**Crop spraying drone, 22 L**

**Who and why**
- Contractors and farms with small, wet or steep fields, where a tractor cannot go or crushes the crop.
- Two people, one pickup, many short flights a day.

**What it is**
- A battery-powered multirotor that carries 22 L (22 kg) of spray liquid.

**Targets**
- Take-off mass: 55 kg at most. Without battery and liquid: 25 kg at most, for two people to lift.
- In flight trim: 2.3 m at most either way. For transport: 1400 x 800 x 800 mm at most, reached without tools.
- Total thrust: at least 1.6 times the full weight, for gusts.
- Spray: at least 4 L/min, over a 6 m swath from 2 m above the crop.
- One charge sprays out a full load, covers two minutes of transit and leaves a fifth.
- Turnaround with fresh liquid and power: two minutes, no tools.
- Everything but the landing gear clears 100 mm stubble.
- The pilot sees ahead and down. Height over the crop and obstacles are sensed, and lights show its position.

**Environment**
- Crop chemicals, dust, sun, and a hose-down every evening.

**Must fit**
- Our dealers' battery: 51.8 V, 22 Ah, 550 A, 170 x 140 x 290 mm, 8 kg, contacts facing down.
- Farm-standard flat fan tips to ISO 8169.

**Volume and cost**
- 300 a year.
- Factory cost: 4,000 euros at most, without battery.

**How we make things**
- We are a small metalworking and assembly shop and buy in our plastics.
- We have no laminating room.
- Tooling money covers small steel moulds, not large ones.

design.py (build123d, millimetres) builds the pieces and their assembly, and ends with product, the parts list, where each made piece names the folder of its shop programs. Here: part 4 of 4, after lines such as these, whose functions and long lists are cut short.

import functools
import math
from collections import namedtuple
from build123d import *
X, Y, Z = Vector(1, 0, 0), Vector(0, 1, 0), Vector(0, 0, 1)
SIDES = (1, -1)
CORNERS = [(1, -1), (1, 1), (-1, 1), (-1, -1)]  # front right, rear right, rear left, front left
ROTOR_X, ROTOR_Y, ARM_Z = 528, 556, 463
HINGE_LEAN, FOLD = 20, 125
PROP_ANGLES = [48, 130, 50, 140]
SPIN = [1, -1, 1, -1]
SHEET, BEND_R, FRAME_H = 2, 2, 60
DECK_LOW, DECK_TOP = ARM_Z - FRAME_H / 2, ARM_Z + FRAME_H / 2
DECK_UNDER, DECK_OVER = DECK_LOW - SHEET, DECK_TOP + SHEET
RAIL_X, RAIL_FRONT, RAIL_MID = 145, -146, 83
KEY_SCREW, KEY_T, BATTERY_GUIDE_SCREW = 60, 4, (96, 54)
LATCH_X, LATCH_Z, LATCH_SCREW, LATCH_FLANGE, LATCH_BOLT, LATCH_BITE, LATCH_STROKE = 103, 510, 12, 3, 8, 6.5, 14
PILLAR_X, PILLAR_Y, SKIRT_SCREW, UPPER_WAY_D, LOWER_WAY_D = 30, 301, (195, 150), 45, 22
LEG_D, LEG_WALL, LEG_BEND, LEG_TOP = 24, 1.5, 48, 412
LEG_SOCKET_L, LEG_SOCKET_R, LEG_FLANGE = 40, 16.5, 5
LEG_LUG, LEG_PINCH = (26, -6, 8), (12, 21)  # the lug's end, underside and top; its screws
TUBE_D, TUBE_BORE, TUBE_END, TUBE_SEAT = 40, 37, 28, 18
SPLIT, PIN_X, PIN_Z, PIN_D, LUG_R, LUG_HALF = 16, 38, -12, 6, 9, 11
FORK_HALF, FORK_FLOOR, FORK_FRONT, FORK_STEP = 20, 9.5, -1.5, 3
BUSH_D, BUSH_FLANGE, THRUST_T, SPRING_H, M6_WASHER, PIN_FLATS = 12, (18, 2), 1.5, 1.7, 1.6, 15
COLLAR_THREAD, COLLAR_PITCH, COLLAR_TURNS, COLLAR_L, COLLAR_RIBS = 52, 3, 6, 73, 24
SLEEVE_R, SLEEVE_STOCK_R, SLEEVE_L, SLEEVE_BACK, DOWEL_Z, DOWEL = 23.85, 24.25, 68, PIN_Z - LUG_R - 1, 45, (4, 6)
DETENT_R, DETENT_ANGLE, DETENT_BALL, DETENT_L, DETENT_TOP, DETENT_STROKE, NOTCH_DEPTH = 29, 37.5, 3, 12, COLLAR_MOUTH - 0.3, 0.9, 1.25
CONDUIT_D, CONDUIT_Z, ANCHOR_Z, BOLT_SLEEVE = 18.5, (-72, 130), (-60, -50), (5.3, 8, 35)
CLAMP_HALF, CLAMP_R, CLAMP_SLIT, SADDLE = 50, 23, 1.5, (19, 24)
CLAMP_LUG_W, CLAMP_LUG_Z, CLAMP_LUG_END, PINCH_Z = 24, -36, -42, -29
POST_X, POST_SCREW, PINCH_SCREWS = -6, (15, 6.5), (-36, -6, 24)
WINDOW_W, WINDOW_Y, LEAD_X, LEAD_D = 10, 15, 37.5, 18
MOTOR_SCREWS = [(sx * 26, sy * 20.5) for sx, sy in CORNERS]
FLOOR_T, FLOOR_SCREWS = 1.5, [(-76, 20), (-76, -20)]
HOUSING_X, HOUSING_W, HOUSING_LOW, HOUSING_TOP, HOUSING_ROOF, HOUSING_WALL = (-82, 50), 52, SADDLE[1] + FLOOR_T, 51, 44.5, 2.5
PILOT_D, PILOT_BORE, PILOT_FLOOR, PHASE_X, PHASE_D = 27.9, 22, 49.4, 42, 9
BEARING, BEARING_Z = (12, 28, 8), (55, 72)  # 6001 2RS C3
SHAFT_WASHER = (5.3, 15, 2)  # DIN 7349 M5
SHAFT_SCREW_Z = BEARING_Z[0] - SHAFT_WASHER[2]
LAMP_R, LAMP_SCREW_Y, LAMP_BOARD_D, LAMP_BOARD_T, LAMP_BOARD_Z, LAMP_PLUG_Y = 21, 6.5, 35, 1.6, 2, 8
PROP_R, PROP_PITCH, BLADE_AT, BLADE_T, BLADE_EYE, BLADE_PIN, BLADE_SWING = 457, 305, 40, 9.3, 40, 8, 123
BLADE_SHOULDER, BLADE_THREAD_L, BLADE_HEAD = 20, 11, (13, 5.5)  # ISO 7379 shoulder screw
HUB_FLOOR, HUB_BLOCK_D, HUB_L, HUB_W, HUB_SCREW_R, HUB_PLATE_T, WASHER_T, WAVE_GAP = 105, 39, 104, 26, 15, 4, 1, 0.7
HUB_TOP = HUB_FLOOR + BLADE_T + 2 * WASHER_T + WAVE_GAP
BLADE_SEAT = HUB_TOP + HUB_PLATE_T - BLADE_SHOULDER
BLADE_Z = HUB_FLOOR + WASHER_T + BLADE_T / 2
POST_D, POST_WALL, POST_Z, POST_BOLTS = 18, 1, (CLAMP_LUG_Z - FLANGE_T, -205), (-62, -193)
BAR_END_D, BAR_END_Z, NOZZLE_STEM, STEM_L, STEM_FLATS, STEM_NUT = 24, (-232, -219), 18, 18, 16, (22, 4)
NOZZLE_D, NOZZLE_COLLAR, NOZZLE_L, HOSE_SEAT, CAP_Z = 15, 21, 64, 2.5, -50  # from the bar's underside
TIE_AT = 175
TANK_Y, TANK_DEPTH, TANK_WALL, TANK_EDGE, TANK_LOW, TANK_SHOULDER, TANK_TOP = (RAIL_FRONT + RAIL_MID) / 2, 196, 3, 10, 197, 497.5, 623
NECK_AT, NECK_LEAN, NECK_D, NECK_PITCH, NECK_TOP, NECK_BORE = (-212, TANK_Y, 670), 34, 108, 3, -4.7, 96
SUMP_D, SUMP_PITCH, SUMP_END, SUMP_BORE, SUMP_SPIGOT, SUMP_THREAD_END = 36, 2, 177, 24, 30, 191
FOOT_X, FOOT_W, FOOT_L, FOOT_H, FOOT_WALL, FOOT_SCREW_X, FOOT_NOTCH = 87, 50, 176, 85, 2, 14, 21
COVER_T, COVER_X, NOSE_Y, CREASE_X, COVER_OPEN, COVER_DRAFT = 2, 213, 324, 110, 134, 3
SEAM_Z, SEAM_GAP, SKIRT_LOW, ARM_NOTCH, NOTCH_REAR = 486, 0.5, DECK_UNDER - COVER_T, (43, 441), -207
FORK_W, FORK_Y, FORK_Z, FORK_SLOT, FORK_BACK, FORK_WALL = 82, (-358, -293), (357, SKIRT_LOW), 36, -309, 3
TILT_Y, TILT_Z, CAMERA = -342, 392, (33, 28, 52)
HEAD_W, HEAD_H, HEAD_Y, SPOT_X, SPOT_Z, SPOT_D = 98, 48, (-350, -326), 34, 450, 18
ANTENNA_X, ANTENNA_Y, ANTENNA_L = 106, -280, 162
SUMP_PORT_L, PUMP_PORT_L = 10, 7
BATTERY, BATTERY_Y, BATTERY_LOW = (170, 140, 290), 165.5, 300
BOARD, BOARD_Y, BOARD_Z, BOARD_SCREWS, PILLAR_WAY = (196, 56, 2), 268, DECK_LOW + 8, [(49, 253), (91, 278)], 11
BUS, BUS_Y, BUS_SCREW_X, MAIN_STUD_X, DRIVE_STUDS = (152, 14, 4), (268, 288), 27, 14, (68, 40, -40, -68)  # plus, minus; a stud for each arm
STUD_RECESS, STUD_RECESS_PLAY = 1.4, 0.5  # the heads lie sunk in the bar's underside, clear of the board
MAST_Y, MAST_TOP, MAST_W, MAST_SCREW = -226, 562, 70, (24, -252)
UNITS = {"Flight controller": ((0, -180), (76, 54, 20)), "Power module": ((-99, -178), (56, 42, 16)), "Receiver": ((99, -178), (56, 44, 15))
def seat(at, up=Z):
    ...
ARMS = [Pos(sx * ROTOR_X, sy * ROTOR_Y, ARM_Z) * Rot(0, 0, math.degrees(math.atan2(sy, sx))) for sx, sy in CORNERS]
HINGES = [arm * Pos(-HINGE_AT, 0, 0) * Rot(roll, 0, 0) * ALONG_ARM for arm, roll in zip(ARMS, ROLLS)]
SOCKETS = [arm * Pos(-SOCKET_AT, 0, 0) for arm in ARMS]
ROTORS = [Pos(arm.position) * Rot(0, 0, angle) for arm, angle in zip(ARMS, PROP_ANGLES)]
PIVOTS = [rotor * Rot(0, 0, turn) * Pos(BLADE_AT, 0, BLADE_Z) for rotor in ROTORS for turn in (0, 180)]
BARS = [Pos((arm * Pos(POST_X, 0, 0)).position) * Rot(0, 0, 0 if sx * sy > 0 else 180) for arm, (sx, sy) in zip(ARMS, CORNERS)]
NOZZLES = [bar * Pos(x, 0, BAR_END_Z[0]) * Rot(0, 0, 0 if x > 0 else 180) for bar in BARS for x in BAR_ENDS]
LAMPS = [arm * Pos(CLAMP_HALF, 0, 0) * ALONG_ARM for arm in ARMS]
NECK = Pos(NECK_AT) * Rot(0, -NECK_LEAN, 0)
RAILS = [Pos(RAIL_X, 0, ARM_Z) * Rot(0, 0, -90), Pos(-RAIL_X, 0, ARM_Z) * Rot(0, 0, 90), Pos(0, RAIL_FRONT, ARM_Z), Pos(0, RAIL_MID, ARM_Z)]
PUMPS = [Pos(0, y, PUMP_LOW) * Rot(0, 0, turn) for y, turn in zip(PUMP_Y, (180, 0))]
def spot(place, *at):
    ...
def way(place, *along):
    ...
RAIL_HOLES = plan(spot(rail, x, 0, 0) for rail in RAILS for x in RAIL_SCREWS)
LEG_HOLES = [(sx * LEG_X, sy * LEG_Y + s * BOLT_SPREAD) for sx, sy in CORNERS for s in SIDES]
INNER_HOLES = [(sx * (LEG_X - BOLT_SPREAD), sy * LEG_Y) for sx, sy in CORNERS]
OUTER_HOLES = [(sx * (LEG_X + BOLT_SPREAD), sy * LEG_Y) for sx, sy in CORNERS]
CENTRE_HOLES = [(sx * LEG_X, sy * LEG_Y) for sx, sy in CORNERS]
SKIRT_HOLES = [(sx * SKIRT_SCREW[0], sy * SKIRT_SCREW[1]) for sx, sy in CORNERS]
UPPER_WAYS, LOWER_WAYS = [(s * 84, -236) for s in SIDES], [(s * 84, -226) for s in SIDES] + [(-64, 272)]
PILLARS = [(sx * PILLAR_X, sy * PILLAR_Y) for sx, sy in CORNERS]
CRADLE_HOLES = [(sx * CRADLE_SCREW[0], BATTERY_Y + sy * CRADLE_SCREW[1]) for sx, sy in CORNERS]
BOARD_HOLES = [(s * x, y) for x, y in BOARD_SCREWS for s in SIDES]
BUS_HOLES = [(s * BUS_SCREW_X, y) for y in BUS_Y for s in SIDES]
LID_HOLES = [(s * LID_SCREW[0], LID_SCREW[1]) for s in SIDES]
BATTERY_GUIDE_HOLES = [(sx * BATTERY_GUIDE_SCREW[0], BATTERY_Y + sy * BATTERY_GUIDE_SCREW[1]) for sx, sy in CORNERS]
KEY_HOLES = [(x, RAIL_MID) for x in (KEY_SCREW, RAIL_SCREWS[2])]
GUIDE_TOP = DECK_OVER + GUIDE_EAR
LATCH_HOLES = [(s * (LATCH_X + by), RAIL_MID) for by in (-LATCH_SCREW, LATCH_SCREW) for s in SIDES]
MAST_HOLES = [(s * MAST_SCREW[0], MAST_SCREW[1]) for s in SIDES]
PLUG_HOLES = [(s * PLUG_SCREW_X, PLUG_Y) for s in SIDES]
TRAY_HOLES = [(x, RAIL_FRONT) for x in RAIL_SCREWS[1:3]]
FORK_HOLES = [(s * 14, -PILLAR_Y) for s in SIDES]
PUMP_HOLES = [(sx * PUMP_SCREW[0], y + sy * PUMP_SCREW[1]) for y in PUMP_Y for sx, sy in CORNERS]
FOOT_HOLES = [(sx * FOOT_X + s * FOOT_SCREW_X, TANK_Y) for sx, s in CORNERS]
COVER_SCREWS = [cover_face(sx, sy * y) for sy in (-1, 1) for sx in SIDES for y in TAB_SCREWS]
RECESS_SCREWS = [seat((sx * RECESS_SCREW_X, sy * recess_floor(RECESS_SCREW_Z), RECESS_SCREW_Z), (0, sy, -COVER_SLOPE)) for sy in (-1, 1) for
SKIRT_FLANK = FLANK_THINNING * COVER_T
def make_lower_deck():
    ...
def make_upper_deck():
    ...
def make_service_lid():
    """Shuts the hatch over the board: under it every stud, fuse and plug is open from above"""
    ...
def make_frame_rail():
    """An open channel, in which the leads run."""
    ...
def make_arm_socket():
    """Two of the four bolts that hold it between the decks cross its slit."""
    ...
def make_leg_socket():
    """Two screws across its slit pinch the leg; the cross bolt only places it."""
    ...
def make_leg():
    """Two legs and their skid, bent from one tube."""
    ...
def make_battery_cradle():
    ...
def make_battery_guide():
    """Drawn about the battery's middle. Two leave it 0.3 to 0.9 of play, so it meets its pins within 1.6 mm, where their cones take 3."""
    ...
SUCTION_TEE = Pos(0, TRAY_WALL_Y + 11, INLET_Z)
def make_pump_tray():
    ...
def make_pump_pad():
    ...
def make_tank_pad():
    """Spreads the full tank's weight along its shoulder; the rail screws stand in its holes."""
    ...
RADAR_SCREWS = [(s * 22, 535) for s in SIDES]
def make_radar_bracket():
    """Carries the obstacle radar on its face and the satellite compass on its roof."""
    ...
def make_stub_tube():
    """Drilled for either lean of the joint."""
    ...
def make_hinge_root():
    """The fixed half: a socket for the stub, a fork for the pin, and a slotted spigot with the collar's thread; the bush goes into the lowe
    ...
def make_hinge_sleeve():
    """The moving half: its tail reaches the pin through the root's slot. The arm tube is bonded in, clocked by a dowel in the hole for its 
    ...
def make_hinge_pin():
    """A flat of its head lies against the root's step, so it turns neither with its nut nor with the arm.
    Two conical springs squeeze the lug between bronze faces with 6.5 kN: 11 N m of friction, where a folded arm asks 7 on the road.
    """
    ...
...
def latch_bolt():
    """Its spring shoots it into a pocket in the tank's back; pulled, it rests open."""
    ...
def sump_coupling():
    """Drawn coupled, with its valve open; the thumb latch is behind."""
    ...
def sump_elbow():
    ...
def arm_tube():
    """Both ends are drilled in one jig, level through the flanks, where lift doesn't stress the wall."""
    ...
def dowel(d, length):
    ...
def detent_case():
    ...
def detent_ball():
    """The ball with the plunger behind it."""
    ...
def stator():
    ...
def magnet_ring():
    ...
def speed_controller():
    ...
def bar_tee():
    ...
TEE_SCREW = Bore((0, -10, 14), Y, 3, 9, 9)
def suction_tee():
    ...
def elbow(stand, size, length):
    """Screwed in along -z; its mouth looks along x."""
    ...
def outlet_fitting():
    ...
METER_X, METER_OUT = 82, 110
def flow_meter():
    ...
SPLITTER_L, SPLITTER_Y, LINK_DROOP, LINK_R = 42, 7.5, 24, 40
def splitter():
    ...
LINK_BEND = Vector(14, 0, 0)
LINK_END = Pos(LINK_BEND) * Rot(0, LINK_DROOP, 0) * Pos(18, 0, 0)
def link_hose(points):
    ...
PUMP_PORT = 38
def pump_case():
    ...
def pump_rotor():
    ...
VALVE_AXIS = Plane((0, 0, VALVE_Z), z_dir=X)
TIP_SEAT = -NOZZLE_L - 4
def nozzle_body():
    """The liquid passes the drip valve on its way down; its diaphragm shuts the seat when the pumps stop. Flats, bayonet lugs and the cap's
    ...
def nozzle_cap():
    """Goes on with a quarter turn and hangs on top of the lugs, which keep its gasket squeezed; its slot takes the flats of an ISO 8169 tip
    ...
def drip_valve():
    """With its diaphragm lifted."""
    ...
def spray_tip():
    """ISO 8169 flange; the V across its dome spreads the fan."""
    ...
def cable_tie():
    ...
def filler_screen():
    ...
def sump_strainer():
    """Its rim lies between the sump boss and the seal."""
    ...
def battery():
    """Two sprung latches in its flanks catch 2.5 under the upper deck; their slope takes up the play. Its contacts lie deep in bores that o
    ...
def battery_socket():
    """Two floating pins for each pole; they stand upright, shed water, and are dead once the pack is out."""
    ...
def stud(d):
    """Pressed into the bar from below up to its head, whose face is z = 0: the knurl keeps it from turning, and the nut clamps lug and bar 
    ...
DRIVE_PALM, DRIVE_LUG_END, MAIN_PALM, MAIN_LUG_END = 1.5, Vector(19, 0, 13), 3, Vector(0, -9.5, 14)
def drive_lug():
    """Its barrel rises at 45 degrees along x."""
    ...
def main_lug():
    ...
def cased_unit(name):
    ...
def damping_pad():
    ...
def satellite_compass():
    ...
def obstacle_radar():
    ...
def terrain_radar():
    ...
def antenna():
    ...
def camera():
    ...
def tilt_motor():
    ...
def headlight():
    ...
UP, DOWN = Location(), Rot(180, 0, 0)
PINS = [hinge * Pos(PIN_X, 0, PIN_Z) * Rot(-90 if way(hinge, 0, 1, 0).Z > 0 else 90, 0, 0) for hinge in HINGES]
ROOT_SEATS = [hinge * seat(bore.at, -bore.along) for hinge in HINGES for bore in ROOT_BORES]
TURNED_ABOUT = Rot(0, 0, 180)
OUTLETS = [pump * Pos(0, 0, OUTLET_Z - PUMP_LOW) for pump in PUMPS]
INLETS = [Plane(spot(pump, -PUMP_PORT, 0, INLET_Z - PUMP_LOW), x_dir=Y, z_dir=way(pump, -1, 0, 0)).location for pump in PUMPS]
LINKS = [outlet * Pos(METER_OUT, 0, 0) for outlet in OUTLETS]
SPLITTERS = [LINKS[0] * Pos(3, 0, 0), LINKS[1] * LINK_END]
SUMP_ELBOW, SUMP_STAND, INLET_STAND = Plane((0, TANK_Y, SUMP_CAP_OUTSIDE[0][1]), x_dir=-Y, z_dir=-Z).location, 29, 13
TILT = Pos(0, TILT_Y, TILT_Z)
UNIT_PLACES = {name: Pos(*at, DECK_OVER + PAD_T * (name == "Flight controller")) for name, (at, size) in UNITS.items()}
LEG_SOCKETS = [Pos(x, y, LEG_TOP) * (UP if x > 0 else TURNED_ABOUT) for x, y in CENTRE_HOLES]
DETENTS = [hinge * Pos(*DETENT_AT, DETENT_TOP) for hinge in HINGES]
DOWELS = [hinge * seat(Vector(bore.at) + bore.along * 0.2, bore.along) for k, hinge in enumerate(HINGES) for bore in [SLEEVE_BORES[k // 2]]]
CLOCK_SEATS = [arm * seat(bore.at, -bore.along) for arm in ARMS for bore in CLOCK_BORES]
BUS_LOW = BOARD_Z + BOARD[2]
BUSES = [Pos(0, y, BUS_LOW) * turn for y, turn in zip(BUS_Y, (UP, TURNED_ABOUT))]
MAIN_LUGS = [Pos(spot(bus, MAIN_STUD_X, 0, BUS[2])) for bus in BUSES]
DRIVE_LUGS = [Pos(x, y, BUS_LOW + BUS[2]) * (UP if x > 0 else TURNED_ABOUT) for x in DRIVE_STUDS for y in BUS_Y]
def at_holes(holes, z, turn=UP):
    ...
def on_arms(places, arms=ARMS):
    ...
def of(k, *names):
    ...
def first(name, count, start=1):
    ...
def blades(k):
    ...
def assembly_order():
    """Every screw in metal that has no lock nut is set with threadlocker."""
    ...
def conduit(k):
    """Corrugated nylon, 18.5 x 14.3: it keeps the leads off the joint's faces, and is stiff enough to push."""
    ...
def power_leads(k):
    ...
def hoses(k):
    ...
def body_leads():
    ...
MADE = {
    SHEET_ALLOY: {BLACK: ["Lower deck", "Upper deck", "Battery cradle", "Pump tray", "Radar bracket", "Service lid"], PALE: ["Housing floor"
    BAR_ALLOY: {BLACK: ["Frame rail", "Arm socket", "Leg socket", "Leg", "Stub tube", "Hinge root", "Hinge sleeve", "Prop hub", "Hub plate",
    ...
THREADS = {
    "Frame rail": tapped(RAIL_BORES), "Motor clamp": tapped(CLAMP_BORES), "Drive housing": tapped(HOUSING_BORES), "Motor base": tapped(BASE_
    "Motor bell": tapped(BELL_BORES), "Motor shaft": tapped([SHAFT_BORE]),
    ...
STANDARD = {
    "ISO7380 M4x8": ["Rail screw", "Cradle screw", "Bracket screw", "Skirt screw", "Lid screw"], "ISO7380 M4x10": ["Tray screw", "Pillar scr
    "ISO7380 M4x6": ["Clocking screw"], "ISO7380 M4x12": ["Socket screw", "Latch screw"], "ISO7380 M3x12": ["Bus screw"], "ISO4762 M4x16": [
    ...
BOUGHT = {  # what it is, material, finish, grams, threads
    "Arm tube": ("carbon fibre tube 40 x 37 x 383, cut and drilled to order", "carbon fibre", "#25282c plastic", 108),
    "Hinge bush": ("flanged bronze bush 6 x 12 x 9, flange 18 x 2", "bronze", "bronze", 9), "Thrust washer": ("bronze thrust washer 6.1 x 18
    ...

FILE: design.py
def piece_list():
    pieces = {name: {"folder": name.lower().replace(" ", "_"), "material": material, "finish": finish, **({"threads": THREADS[name]} if name in THREADS else {})}
              for material, finishes in MADE.items() for finish, names in finishes.items() for name in names}
    pieces |= {name: {"bought": size} for size, names in STANDARD.items() for name in names}
    pieces |= {name: dict(zip(("bought", "material", "finish", "grams", "threads"), row)) for name, row in BOUGHT.items()}
    return pieces


def arm_bodies(k):
    n = k + 1
    return {f"arm {n}": of(k, "Hinge sleeve", "Arm tube", "Tube dowel", "Clocking screw", "Collar ring", "Hose tie", "Motor clamp", "Pinch screw", "Housing floor", "Floor screw", "Drive housing",
                           "Speed controller", "Lead grommet", "Phase grommet", "Motor screw", "Motor base", "Bearing outer ring", "Bearing spacer", "Stator", "Lamp lens", "Lamp board", "Lamp screw", "Post flange",
                           "Flange screw", "Drop post", "Post bolt", "Tee bolt", "Post nut", "Crossbar", "Bar tee", "Nozzle body", "Nozzle nut", "Drip valve", "Nozzle seal", "Spray tip", "Nozzle cap"),
            f"collar {n}": of(k, "Lock collar"), f"detent {n}": of(k, "Detent ball"),
            f"rotor {n}": of(k, "Motor bell", "Magnet ring", "Motor shaft", "Bearing inner ring", "Inner spacer", "Shaft washer", "Shaft screw", "Prop hub", "Hub plate", "Hub screw",
                             "Friction washer", "Wave washer", "Blade bolt", "Blade washer", "Blade nut"),
            **{f"blade {n}{side}": list(pair) for side, *pair in zip("ab", blades(k), of(k, "Blade bush"))}}


def stowed(k):
    """Collar run back, and both blades laid toward the arm's root, a little off it toward the tail."""
    n, heading = k + 1, math.degrees(math.atan2(*CORNERS[k][::-1]))
    turn = (heading + 90 - 20 * CORNERS[k][0] - PROP_ANGLES[k] + 180) % 360 - 180
    return {f"collar {n}": 360 * COLLAR_TURNS, f"rotor {n}": turn, f"blade {n}a": 90, f"blade {n}b": -90}


def arm_joints(k):
    """The collar locks the open arm; the pin's friction holds it anywhere else."""
    n, washers = k + 1, of(k, "Friction washer")
    return [
        {"name": f"fold {n}", "type": "hinge", "on": "frame", "moves": f"arm {n}", "at": spot(HINGES[k], PIN_X, 0, PIN_Z), "axis": way(HINGES[k], 0, 1, 0), "range": [0, FOLD],
         "after": stowed(k), "holds_by": of(k, "Hinge bush", "Hinge sleeve")},
        {"name": f"collar {n}", "type": "screw", "on": f"arm {n}", "moves": f"collar {n}", "at": HINGES[k].position, "axis": way(HINGES[k], 0, 0, 1), "pitch": COLLAR_PITCH, "range": [0, 360 * COLLAR_TURNS],
         "comes_out": True, "holds_by": of(k, "Detent ball", "Lock collar")},
        {"name": f"detent {n}", "type": "slide", "on": "frame", "moves": f"detent {n}", "at": DETENTS[k].position, "axis": way(HINGES[k], 0, 0, 1), "range": [-DETENT_STROKE, 0]},
        {"name": f"rotor {n}", "type": "hinge", "on": f"arm {n}", "moves": f"rotor {n}", "at": spot(ARMS[k], 0, 0, BEARING_Z[1]), "axis": Z},
        *[{"name": f"blade {n}{side}", "type": "hinge", "on": f"rotor {n}", "moves": f"blade {n}{side}", "at": PIVOTS[2 * k + j].position, "axis": Z,
           "range": [-BLADE_SWING, BLADE_SWING], "holds_by": [washers[2 * j + 1], blades(k)[j]]} for j, side in enumerate("ab")]]


def arm_stops(k):
    """The stretched rubber ring ends the collar's travel only by feel: forced, it slides along the tube"""
    n = k + 1
    return [*[{"joint": f"fold {n}", "at": at, "between": of(k, "Hinge sleeve", "Hinge root")} for at in (0, FOLD)],
            {"joint": f"collar {n}", "at": 0, "between": of(k, "Lock collar", "Hinge sleeve")}, {"joint": f"collar {n}", "at": 360 * COLLAR_TURNS, "between": of(k, "Lock collar", "Collar ring")},
            *[{"joint": f"blade {n}{side}", "at": s * BLADE_SWING, "between": [blade, f"Prop hub-{n}"]} for side, blade in zip("ab", blades(k)) for s in SIDES]]


def arm_joins(k):
    pairs = [("Stub tube", "Arm socket", "clamp"), ("Stub tube", "Hinge root", "glue"), ("Hinge root", "Hinge bush", "press"), ("Hinge sleeve", "Arm tube", "glue"), ("Arm tube", "Motor clamp", "clamp"),
             ("Arm tube", "Hose tie", "clamp"), ("Drive housing", "Speed controller", "glue"), ("Motor base", "Stator", "glue"), ("Motor base", "Bearing outer ring", "press"),
             ("Motor bell", "Magnet ring", "glue"), ("Motor bell", "Motor shaft", "press"), ("Lamp lens", "Lamp board", "glue"),
             ("Housing floor", "Lead grommet", "press"), ("Drive housing", "Phase grommet", "press"), ("Hinge sleeve", "Tube dowel", "press"), ("Stub tube", "Conduit anchor", "press")]
    bushes = [[a, b, "overmould"] for a, b in zip(blades(k), of(k, "Blade bush"))]
    leg = [f"Leg-{k // 2 + 1}", f"Leg socket-{k + 1}", "clamp"]
    return [*bushes, leg] + [[a, b, how] for one, other, how in pairs for a in of(k, one) for b in of(k, other)]


def body_joins():
    pressed = [("Lower deck-1", first("Deck nut", 8) + first("Recess nut", 4) + first("Board standoff", 4)), ("Upper deck-1", first("Deck nut", 8, 9) + first("Cover nut", 8)),
               ("Tank neck-1", ["Tether ring-1"]), *[(f"Bus bar-{n}", [f"Main stud-{n}", *first("Drive stud", 8)[n - 1::2]]) for n in (1, 2)]]
    pressed += [("Flow meter-1", ["Outlet fitting-1", "Short hose-1"]), ("Flow meter-2", ["Outlet fitting-2", "Long hose-1"]), ("Splitter-1", ["Short hose-1"]), ("Splitter-2", ["Long hose-1"])]
    bonded = [("Upper deck-1", first("Tank pad", 2) + ["Damping pad-1", "Power module-1", "Receiver-1"]), ("Damping pad-1", ["Flight controller-1"]),
              ("Radar bracket-1", ["Satellite compass-1"]), ("Headlamp housing-1", first("Headlight", 2))]
    snapped = [("Upper deck-1", first("Upper grommet", 2) + ["Battery-1"]), ("Lower deck-1", first("Lower grommet", 3)), ("Filler cap-1", ["Vent valve-1"]), ("Sump coupling-1", ["Sump elbow-1"])]
    on_tank = {"rests": first("Tank pad", 2), "weld": ["Tank neck-1", "Sump boss-1"], "press": first("Foot insert", 4)}
    return [*[[a, b, how] for how, pairs in (("press", pressed), ("glue", bonded), ("snap", snapped)) for a, others in pairs for b in others],
            *[["Tank-1", other, how] for how, others in on_tank.items() for other in others]]


def flows():
    """The passages between the hoses' ends: out of the sump, from a pump through its meter, and through a nozzle with its diaphragm lifted."""
    return [{"of": "water", "bar": 0.05, "in": spot(SUMP_ELBOW, 0, 0, -30), "out": spot(SUMP_ELBOW, 8, 0, SUMP_STAND), "bore": 6},
            {"of": "water", "bar": 3.5, "in": spot(OUTLETS[0], PUMP_PORT, 0, 0), "out": spot(SPLITTERS[0], SPLITTER_L - 10, SPLITTER_Y, 0), "bore": 3.5},
            {"of": "water", "bar": 3.5, "in": spot(NOZZLES[0], 0, 0, HOSE_SEAT - 4), "out": spot(NOZZLES[0], 0, 0, TIP_SEAT - 7), "bore": 2}]


def show():
    turning = lambda turns: {**{f"rotor {k + 1}": SPIN[k] * 360 * turns for k in range(4)}, "pump 1": 720 * turns, "pump 2": 720 * turns}
    packed = {name: value + (SPIN[k] * 360 * 8 if name.startswith("rotor") else 0) for k in range(4) for name, value in stowed(k).items()}
    return [{"light": True, "seconds": 0.3}, {"move": {**turning(4), "camera tilt": 80}, "seconds": 1.5, "steady": True}, {"move": {**turning(8), "camera tilt": 0}, "seconds": 1.5, "steady": True},
            {"move": packed, "seconds": 1.1}, {"move": {"fold 1": FOLD, "fold 4": FOLD}, "seconds": 1}, {"move": {"fold 2": FOLD, "fold 3": FOLD}, "seconds": 1}]


def copies(piece, places):
    return [place * piece for place in places]


if __name__ == "__main__":
    button = functools.cache(button_screw)
    assembly = Compound(children=[
        make_lower_deck(),  # Lower deck-1
        make_upper_deck(),  # Upper deck-1
        *copies(make_frame_rail(), RAILS),  # Frame rail
        *copies(button(4, 8), at_holes(RAIL_HOLES[:8], DECK_OVER) + at_holes(RAIL_HOLES[:9] + RAIL_HOLES[11:], DECK_UNDER, DOWN)),  # Rail screw
        *copies(hex_spacer(7, 4, FRAME_H), at_holes(PILLARS + PLUG_HOLES, DECK_LOW)),  # Pillar
        *copies(button(4, 10), at_holes(PILLARS[::3], DECK_OVER) + at_holes(PILLARS[1:3], DECK_OVER + FLOOR_T) + at_holes(PLUG_HOLES, DECK_UNDER, DOWN)),  # Pillar screw
        make_service_lid(),  # Service lid-1
        *copies(button(4, 8), at_holes(LID_HOLES, DECK_OVER + FLOOR_T)),  # Lid screw
        *copies(cap_screw(4, 20), at_holes(PILLARS, SKIRT_LOW - 6, DOWN)),  # Nose screw
        *copies(clinch_nut(4), at_holes(CRADLE_HOLES + SKIRT_HOLES, DECK_LOW) + at_holes(MAST_HOLES + LID_HOLES + BATTERY_GUIDE_HOLES, DECK_TOP, DOWN)),  # Deck nut
        *copies(make_arm_socket(), SOCKETS),  # Arm socket
        *copies(cap_screw(4, 75), at_holes(LEG_HOLES, DECK_UNDER - LEG_FLANGE, DOWN)),  # Socket bolt
        *copies(cap_screw(4, 70), at_holes(INNER_HOLES + OUTER_HOLES, DECK_UNDER, DOWN)),  # Corner bolt
        *copies(grommet(UPPER_WAY_D), at_holes(UPPER_WAYS, DECK_OVER)),  # Upper grommet
        *copies(grommet(LOWER_WAY_D), at_holes(LOWER_WAYS, DECK_LOW)),  # Lower grommet
        *copies(lock_nut(4), at_holes(LEG_HOLES + INNER_HOLES + OUTER_HOLES, DECK_OVER)),  # Socket nut
        *copies(make_leg_socket(), LEG_SOCKETS),  # Leg socket
        *copies(cap_screw(4, 16), on_arms(at_holes([(s * LEG_PINCH[0], LEG_PINCH[1]) for s in SIDES], LEG_LUG[1], DOWN), LEG_SOCKETS)),  # Leg screw
        *copies(make_leg(), [UP, TURNED_ABOUT]),  # Leg
        *copies(cap_screw(5, 110), at_holes(CENTRE_HOLES, LEG_TOP - LEG_SOCKET_R, DOWN)),  # Leg bolt
        *copies(lock_nut(5), at_holes(CENTRE_HOLES, DECK_OVER)),  # Leg nut
        make_canopy(),  # Canopy-1
        *copies(make_skirt(), [UP, TURNED_ABOUT]),  # Skirt
        *copies(button(4, 8), at_holes(SKIRT_HOLES, SKIRT_LOW, DOWN)),  # Skirt screw
        *copies(clinch_nut(3), [screw * Pos(0, 0, -SKIRT_FLANK - SHEET) * DOWN for screw in RECESS_SCREWS]),  # Recess nut
        TURNED_ABOUT * make_tail_cover(),  # Tail cover-1
        *copies(ring(3.2, 7, 1), COVER_SCREWS + RECESS_SCREWS),  # Cover washer
        *copies(button(3, 8), [screw * Pos(0, 0, 0.85) for screw in COVER_SCREWS + RECESS_SCREWS]),  # Cover screw
        *copies(clinch_nut(3), [screw * Pos(0, 0, -COVER_T - SHEET) * DOWN for screw in COVER_SCREWS]),  # Cover nut
        *copies(make_stub_tube(), HINGES),  # Stub tube
        *copies(ring(*BOLT_SLEEVE), at_holes(CENTRE_HOLES, ARM_Z - BOLT_SLEEVE[2] / 2)),  # Bolt sleeve
        *copies(make_conduit_anchor(), HINGES),  # Conduit anchor
        *copies(make_hinge_root(), HINGES),  # Hinge root
        *copies(button(5, 10), ROOT_SEATS),  # Root screw
        *copies(make_hinge_pin(), PINS),  # Hinge pin
        *copies(conical_washer(), on_arms([Pos(0, 0, -FORK_HALF) * DOWN, Pos(0, 0, -FORK_HALF - 2 * SPRING_H)], PINS)),  # Pin spring
        *copies(ring(6.4, 14, M6_WASHER), [pin * Pos(0, 0, -FORK_HALF - 2 * SPRING_H) * DOWN for pin in PINS]),  # Pin washer
        *copies(lock_nut(6), [pin * Pos(0, 0, -FORK_HALF - 2 * SPRING_H - M6_WASHER) * DOWN for pin in PINS]),  # Pin nut
        *copies(hinge_bush(), PINS),  # Hinge bush
        *copies(ring(PIN_D + 0.1, BUSH_FLANGE[0], THRUST_T), [pin * Pos(0, 0, LUG_HALF) for pin in PINS]),  # Thrust washer
        *copies(detent_case(), DETENTS),  # Collar detent
        *copies(detent_ball(), DETENTS),  # Detent ball
        *copies(make_hinge_sleeve(), HINGES),  # Hinge sleeve
        *copies(make_lock_collar(), HINGES),  # Lock collar
        *copies(o_ring(TUBE_D - 1, 3), [hinge * Pos(0, 0, COLLAR_L + COLLAR_TURNS * COLLAR_PITCH + 1.5) for hinge in HINGES]),  # Collar ring
        *copies(arm_tube(), ARMS),  # Arm tube
        *copies(dowel(*DOWEL), DOWELS),  # Tube dowel
        *copies(cable_tie(), on_arms([Pos(-TIE_AT, 0, 0)])),  # Hose tie
        *copies(make_motor_clamp(), ARMS),  # Motor clamp
        *copies(button(4, 6), CLOCK_SEATS),  # Clocking screw
        *copies(cap_screw(4, 20), on_arms([seat((x, CLAMP_LUG_W / 2, PINCH_Z), Y) for x in PINCH_SCREWS])),  # Pinch screw
        *copies(make_housing_floor(), ARMS),  # Housing floor
        *copies(button(3, 8), on_arms(at_holes(FLOOR_SCREWS, SADDLE[1], DOWN))),  # Floor screw
        *copies(cable_bush(LEAD_D, 15, 7.5), on_arms([Pos(LEAD_X, 0, HOUSING_LOW)])),  # Lead grommet
        *copies(cable_bush(PHASE_D, 7, 10.5), on_arms([Pos(PHASE_X, 0, HOUSING_ROOF) * DOWN])),  # Phase grommet
        *copies(make_drive_housing(), ARMS),  # Drive housing
        *copies(speed_controller(), ARMS),  # Speed controller
        *copies(cap_screw(4, 40), on_arms(at_holes(MOTOR_SCREWS, SADDLE[0], DOWN))),  # Motor screw
        *copies(make_motor_base(), ARMS),  # Motor base
        *copies(stator(), ARMS),  # Stator
        *copies(ring(17.7, BEARING[1], BEARING[2]), on_arms([Pos(0, 0, z) for z in BEARING_Z])),  # Bearing outer ring
        *copies(ring(BEARING[0], 17.1, BEARING[2]), on_arms([Pos(0, 0, z) for z in BEARING_Z])),  # Bearing inner ring
        *copies(make_bearing_spacer(), ARMS),  # Bearing spacer
        *copies(make_inner_spacer(), ARMS),  # Inner spacer
        *copies(make_motor_bell(), ROTORS),  # Motor bell
        *copies(magnet_ring(), ROTORS),  # Magnet ring
        *copies(make_motor_shaft(), ROTORS),  # Motor shaft
        *copies(ring(*SHAFT_WASHER), on_arms([Pos(0, 0, SHAFT_SCREW_Z)], ROTORS)),  # Shaft washer
        *copies(button(5, 10), on_arms([Pos(0, 0, SHAFT_SCREW_Z) * DOWN], ROTORS)),  # Shaft screw
        *copies(make_prop_hub(), ROTORS),  # Prop hub
        *copies(make_hub_plate(), ROTORS),  # Hub plate
        *copies(cap_screw(4, 35), on_arms(at_holes(HUB_SCREWS, HUB_TOP + HUB_PLATE_T), ROTORS)),  # Hub screw
        *copies(make_blade_ccw(), [pivot for n, pivot in enumerate(PIVOTS) if SPIN[n // 2] > 0]),  # Blade CCW
        *copies(make_blade_cw(), [pivot for n, pivot in enumerate(PIVOTS) if SPIN[n // 2] < 0]),  # Blade CW
        *copies(ring(8.4, 24, WASHER_T), on_arms([Pos(0, 0, -BLADE_T / 2 - WASHER_T), Pos(0, 0, BLADE_T / 2)], PIVOTS)),  # Friction washer
        *copies(ring(8.4, 16, 0.5), on_arms([Pos(0, 0, BLADE_T / 2 + WASHER_T)], PIVOTS)),  # Wave washer
        *copies(make_blade_bush(), PIVOTS),  # Blade bush
        *copies(shoulder_screw(BLADE_PIN, BLADE_SHOULDER, 6, BLADE_THREAD_L, *BLADE_HEAD), on_arms([Pos(0, 0, BLADE_SEAT - BLADE_Z) * DOWN], PIVOTS)),  # Blade bolt
        *copies(ring(6.4, 12, M6_WASHER), on_arms([Pos(0, 0, HUB_TOP + HUB_PLATE_T - BLADE_Z)], PIVOTS)),  # Blade washer
        *copies(lock_nut(6), on_arms([Pos(0, 0, HUB_TOP + HUB_PLATE_T + M6_WASHER - BLADE_Z)], PIVOTS)),  # Blade nut
        *copies(make_lamp_lens(), LAMPS),  # Lamp lens
        *copies(make_lamp_board(), on_arms([Pos(0, 0, LAMP_BOARD_Z)], LAMPS)),  # Lamp board
        *copies(button(3, 10), on_arms([Pos(bore.at) * Pos(0, 0, bore.depth) for bore in LENS_BORES], LAMPS)),  # Lamp screw
        *copies(make_post_flange(), BARS),  # Post flange
        *copies(button(4, 16), on_arms(at_holes(POST_SCREWS, POST_Z[0], DOWN))),  # Flange screw
        *copies(make_drop_post(), BARS),  # Drop post
        *copies(cap_screw(3, 30), on_arms([seat((0, -FLANGE_BOLT_Y, POST_BOLTS[0]), -Y)], BARS)),  # Post bolt
        *copies(cap_screw(3, 35), on_arms([seat((0, -BAR_BOLT_Y, POST_BOLTS[1]), -Y)], BARS)),  # Tee bolt
        *copies(lock_nut(3), on_arms([seat((0, y, z), Y) for y, z in zip((FLANGE_BOLT_Y, BAR_BOLT_Y + 4), POST_BOLTS)], BARS)),  # Post nut
        *copies(make_crossbar(), BARS),  # Crossbar
        *copies(bar_tee(), BARS),  # Bar tee
        *copies(nozzle_body(), NOZZLES),  # Nozzle body
        *copies(hex_spacer(STEM_NUT[0], NOZZLE_STEM, STEM_NUT[1]), on_arms([Pos(0, 0, BAR_END_Z[1] - BAR_END_Z[0]) * Rot(0, 0, 30)], NOZZLES)),  # Nozzle nut
        *copies(drip_valve(), on_arms([VALVE_AXIS.location], NOZZLES)),  # Drip valve
        *copies(ring(8, 15, 2), on_arms([Pos(0, 0, TIP_SEAT + 2.4)], NOZZLES)),  # Nozzle seal
        *copies(spray_tip(), on_arms([Pos(0, 0, TIP_SEAT)], NOZZLES)),  # Spray tip
        *copies(nozzle_cap(), NOZZLES),  # Nozzle cap
        make_tank(),  # Tank-1
        NECK * make_tank_neck(),  # Tank neck-1
        Pos(0, TANK_Y, 0) * make_sump_boss(),  # Sump boss-1
        *copies(make_tank_pad(), at_holes([(s * RAIL_X, TANK_Y) for s in SIDES], DECK_OVER)),  # Tank pad
        NECK * make_filler_cap(),  # Filler cap-1
        NECK * vent_valve(),  # Vent valve-1
        NECK * make_filler_seal(),  # Filler seal-1
        NECK * Pos(0, 0, NECK_TOP) * filler_screen(),  # Filler screen-1
        NECK * make_tether_ring(),  # Tether ring-1
        Pos(0, TANK_Y, 0) * make_sump_cap(),  # Sump cap-1
        Pos(0, TANK_Y, 0) * make_sump_seal(),  # Sump seal-1
        Pos(0, TANK_Y, SUMP_END) * sump_strainer(),  # Sump strainer-1
        SUMP_ELBOW * sump_coupling(),  # Sump coupling-1
        SUMP_ELBOW * sump_elbow(),  # Sump elbow-1
        *copies(foot_insert(), at_holes(FOOT_HOLES, TANK_LOW)),  # Foot insert
        *copies(make_tank_foot(), at_holes([(s * FOOT_X, TANK_Y) for s in SIDES], TANK_LOW)),  # Tank foot
        *copies(cap_screw(5, 12), at_holes(FOOT_HOLES, TANK_LOW - FOOT_WALL, DOWN)),  # Foot screw
        *copies(make_tank_guide(), [Pos(0, TANK_Y, 0) * turn for turn in (UP, TURNED_ABOUT)]),  # Tank guide
        make_tank_key(),  # Tank key-1

        *copies(button(4, 16), at_holes(KEY_HOLES, GUIDE_TOP + KEY_T)),  # Key screw
        *copies(tank_latch(), [Pos(s * LATCH_X, 0, 0) for s in SIDES]),  # Tank latch
        *copies(latch_bolt(), [Pos(s * LATCH_X, 0, 0) for s in SIDES]),  # Latch bolt
        *copies(button(4, 12), at_holes(LATCH_HOLES, GUIDE_TOP + LATCH_FLANGE)),  # Latch screw
        make_pump_tray(),  # Pump tray-1
        *copies(button(4, 10), at_holes(TRAY_HOLES, DECK_UNDER - SHEET, DOWN)),  # Tray screw
        *copies(tapping_screw(9.5), at_holes(FORK_HOLES, FORK_Z[0] - SHEET, DOWN)),  # Fork screw
        *copies(make_pump_pad(), PUMPS),  # Pump pad
        *copies(pump_case(), PUMPS),  # Pump
        *copies(pump_rotor(), PUMPS),  # Pump rotor
        *copies(button(3, 10), at_holes(PUMP_HOLES, FORK_Z[0] - SHEET, DOWN)),  # Pump screw
        SUCTION_TEE * suction_tee(),  # Suction tee-1
        SUCTION_TEE * seat(Vector(TEE_SCREW.at) - Y * SHEET, -Y) * button(3, 8),  # Tee screw-1
        *copies(elbow(INLET_STAND, 10, PUMP_PORT_L), INLETS),  # Inlet elbow
        *copies(outlet_fitting(), on_arms([seat((PUMP_PORT, 0, 0), X)], OUTLETS)),  # Outlet fitting
        *copies(flow_meter(), on_arms([Pos(METER_X, 0, 0)], OUTLETS)),  # Flow meter
        LINKS[0] * link_hose([(-8, 0, 0), (11, 0, 0)]),  # Short hose-1
        LINKS[1] * link_hose([(-8, 0, 0), LINK_BEND, spot(LINK_END, 8, 0, 0)]),  # Long hose-1
        *copies(splitter(), SPLITTERS),  # Splitter
        make_camera_fork(),  # Camera fork-1
        TILT * tilt_motor(),  # Tilt motor-1
        TILT * camera(),  # Camera-1
        *copies(button(3, 8), [seat((FORK_W / 2, y, z), X) for y, z in TILT_SCREWS]),  # Tilt screw
        TILT * seat((-CAMERA[0] / 2 - 7, 0, 0), -X) * shoulder_screw(4, 7, 3, 6, 7, 3),  # Camera pivot-1
        make_headlamp_housing(),  # Headlamp housing-1
        *copies(headlight(), [seat((s * SPOT_X, HEAD_Y[0], SPOT_Z), -Y) for s in SIDES]),  # Headlight
        *copies(tapping_screw(13), at_holes(HEAD_SCREWS, FORK_Z[1] - 5, DOWN)),  # Headlamp screw
        *copies(antenna(), at_holes([(s * ANTENNA_X, ANTENNA_Y) for s in SIDES], DECK_UNDER)),  # Antenna
        *copies(hex_spacer(10, 6, 3), at_holes([(s * ANTENNA_X, ANTENNA_Y) for s in SIDES], DECK_LOW)),  # Antenna nut
        make_battery_cradle(),  # Battery cradle-1
        *copies(button(4, 8), at_holes(CRADLE_HOLES, DECK_UNDER - SHEET, DOWN)),  # Cradle screw
        *copies(make_battery_guide(), [Pos(0, BATTERY_Y, 0) * turn for turn in (UP, TURNED_ABOUT)]),  # Battery guide
        *copies(button(4, 10), at_holes(BATTERY_GUIDE_HOLES + RAIL_HOLES[8:12] + RAIL_HOLES[13:14], GUIDE_TOP)),  # Guide screw
        battery(),  # Battery-1
        battery_socket(),  # Battery socket-1
        *copies(button(4, 12), at_holes(PLUG_HOLES, DECK_OVER + 4)),  # Socket screw
        Pos(0, BOARD_Y, BOARD_Z) * make_distribution_board(),  # Distribution board-1
        *copies(ring(3, 4.2, BOARD_Z - DECK_UNDER), at_holes(BOARD_HOLES, DECK_UNDER)),  # Board standoff
        *copies(button(3, 8), at_holes(BOARD_HOLES, BOARD_Z + BOARD[2])),  # Board screw
        *copies(make_bus_bar(), BUSES),  # Bus bar
        *copies(button(3, 12), at_holes(BUS_HOLES, BUS_LOW + BUS[2])),  # Bus screw
        *copies(lock_nut(3), at_holes(BUS_HOLES, BOARD_Z, DOWN)),  # Bus nut
        *copies(stud(6), on_arms([Pos(0, 0, STUD_RECESS - BUS[2])], MAIN_LUGS)),  # Main stud
        *copies(main_lug(), MAIN_LUGS),  # Main lug
        *copies(lock_nut(6), on_arms([Pos(0, 0, MAIN_PALM)], MAIN_LUGS)),  # Main nut
        *copies(stud(5), on_arms([Pos(0, 0, STUD_RECESS - BUS[2])], DRIVE_LUGS)),  # Drive stud
        *copies(drive_lug(), DRIVE_LUGS),  # Drive lug
        *copies(lock_nut(5), on_arms([Pos(0, 0, DRIVE_PALM)], DRIVE_LUGS)),  # Drive nut
        Pos(*UNITS["Flight controller"][0], DECK_OVER) * damping_pad(),  # Damping pad-1
        UNIT_PLACES["Flight controller"] * cased_unit("Flight controller"),  # Flight controller-1
        UNIT_PLACES["Power module"] * cased_unit("Power module"),  # Power module-1
        UNIT_PLACES["Receiver"] * cased_unit("Receiver"),  # Receiver-1
        make_radar_bracket(),  # Radar bracket-1
        *copies(button(4, 8), at_holes(MAST_HOLES, DECK_OVER + SHEET)),  # Bracket screw
        obstacle_radar(),  # Obstacle radar-1
        *copies(button(3, 8), [seat((x, MAST_Y + SHEET / 2, z), Y) for x, z in RADAR_SCREWS]),  # Radar screw
        Pos(0, MAST_Y + 33, MAST_TOP) * satellite_compass(),  # Satellite compass-1
        terrain_radar(),  # Terrain radar-1
    ])

    product = {
        "name": "Crop spraying quadcopter, 22 L",
        "yearly": 300,
        "pieces": piece_list(),
        "bodies": {"frame": ["Lower deck-1"], **{name: body for k in range(4) for name, body in arm_bodies(k).items()},
                   "camera": ["Camera-1", "Camera pivot-1"], "pump 1": ["Pump rotor-1"], "pump 2": ["Pump rotor-2"], "latch 1": ["Latch bolt-1"], "latch 2": ["Latch bolt-2"]},
        "joins": body_joins() + [join for k in range(4) for join in arm_joins(k)],
        "joints": [*[joint for k in range(4) for joint in arm_joints(k)],
                   {"name": "camera tilt", "type": "hinge", "on": "frame", "moves": "camera", "at": TILT.position, "axis": X, "range": [0, 90]},
                   *[{"name": f"pump {n}", "type": "hinge", "on": "frame", "moves": f"pump {n}", "at": spot(pump, 0, 0, 90), "axis": Z} for n, pump in enumerate(PUMPS, 1)],
                   *[{"name": f"latch {n}", "type": "slide", "on": "frame", "moves": f"latch {n}", "at": [side * LATCH_X, RAIL_MID, LATCH_Z], "axis": Y, "range": [0, LATCH_STROKE],
                      "holds_by": [f"Tank latch-{n}", f"Latch bolt-{n}"]} for n, side in enumerate(SIDES, 1)]],
        "followers": [{"joint": f"detent {k + 1}", "between": of(k, "Detent ball", "Lock collar"), "toward": 1} for k in range(4)],
        "stops": [stop for k in range(4) for stop in arm_stops(k)],
        # The pumps and the camera are bought with their motors; their torques and speeds are estimates for such units.
        "drives": [*[{"joint": f"rotor {k + 1}", "by": of(k, "Stator", "Magnet ring"), "rated": 5.7, "peak": 11, "speed": 27000} for k in range(4)],
                   {"joint": "camera tilt", "by": ["Tilt motor-1", "Camera-1"], "rated": 0.05, "peak": 0.12, "speed": 90},
                   *[{"joint": f"pump {n}", "by": [f"Pump-{n}", f"Pump rotor-{n}"], "rated": 0.13, "peak": 0.25, "speed": 21000} for n in (1, 2)]],
        "tools": [{"on": "Tank-1", "at": [0, TANK_Y, 420], "payload_kg": 22}],
        "balances": True,
        # A rotor lifts 127 N at 3270 rpm with 4.7 N m, and 240 N at 4500 rpm with 8.8 N m; eight tips spray 4.7 L/min at 0.3 MPa.
        # 51.8 V, battery (550 A): 145 A in hover, 190 A at the rated torque, 365 A at full thrust, 460 A at the peak. The pack's own switch and the radio's disarm stop the drives.
        #   Socket (300 A, 500 A for 30 s), two flat braids of 50 mm2, M6 studs, two bus bars of 56 mm2. No drive current passes the board's copper.
        #   Four speed controllers, each 35 A in hover, 47 A rated, 114 A at the peak: M5 studs and crimp lugs, red and black 8 AWG silicone through rails, stubs, conduits and tubes.
        #   Each motor: three sleeved phase leads of 5 mm2, 49 A in hover. Each position lamp: 12 V, 50 mA from its controller.
        #   Two pumps, 1.2 A each, with their own drivers: XT30 plugs, leads through the rails. Power module: XT30 plug. Each of the three has a ceramic 5 A fuse in a holder, which breaks 1500 A.
        # 12 V, power module, 2 A: headlights, radars, receiver, and through the receiver the camera and its tilt motor; one coaxial lead to each antenna.
        # 5 V, power module, 1.2 A: flight controller, which feeds the satellite compass and both flow meters and has a signal lead to each controller and pump; the speed controllers report speed and current over theirs.
        # The list holds the hoses, the conduits and the filler cap's cord too; plugs are left off the leads' ends
        "cables": body_leads() + [cable for k in range(4) for cable in power_leads(k) + [conduit(k)] + hoses(k)],
        "order": assembly_order(),
        "show": show(),
        # The height is 690 to the handle; the filler cap's rim stands 11 higher.
        "spec": {"grams": 27500, "size": [None, None, 701], "volts": 51.8, "flows": flows(),
                 "loads": [{"on": "Motor clamp-1", "newtons": 240, "way": Z, "at": spot(ARMS[0], 0, 0, SADDLE[1])}, {"in": "Nozzle body-1", "bar": 4}]},
    }
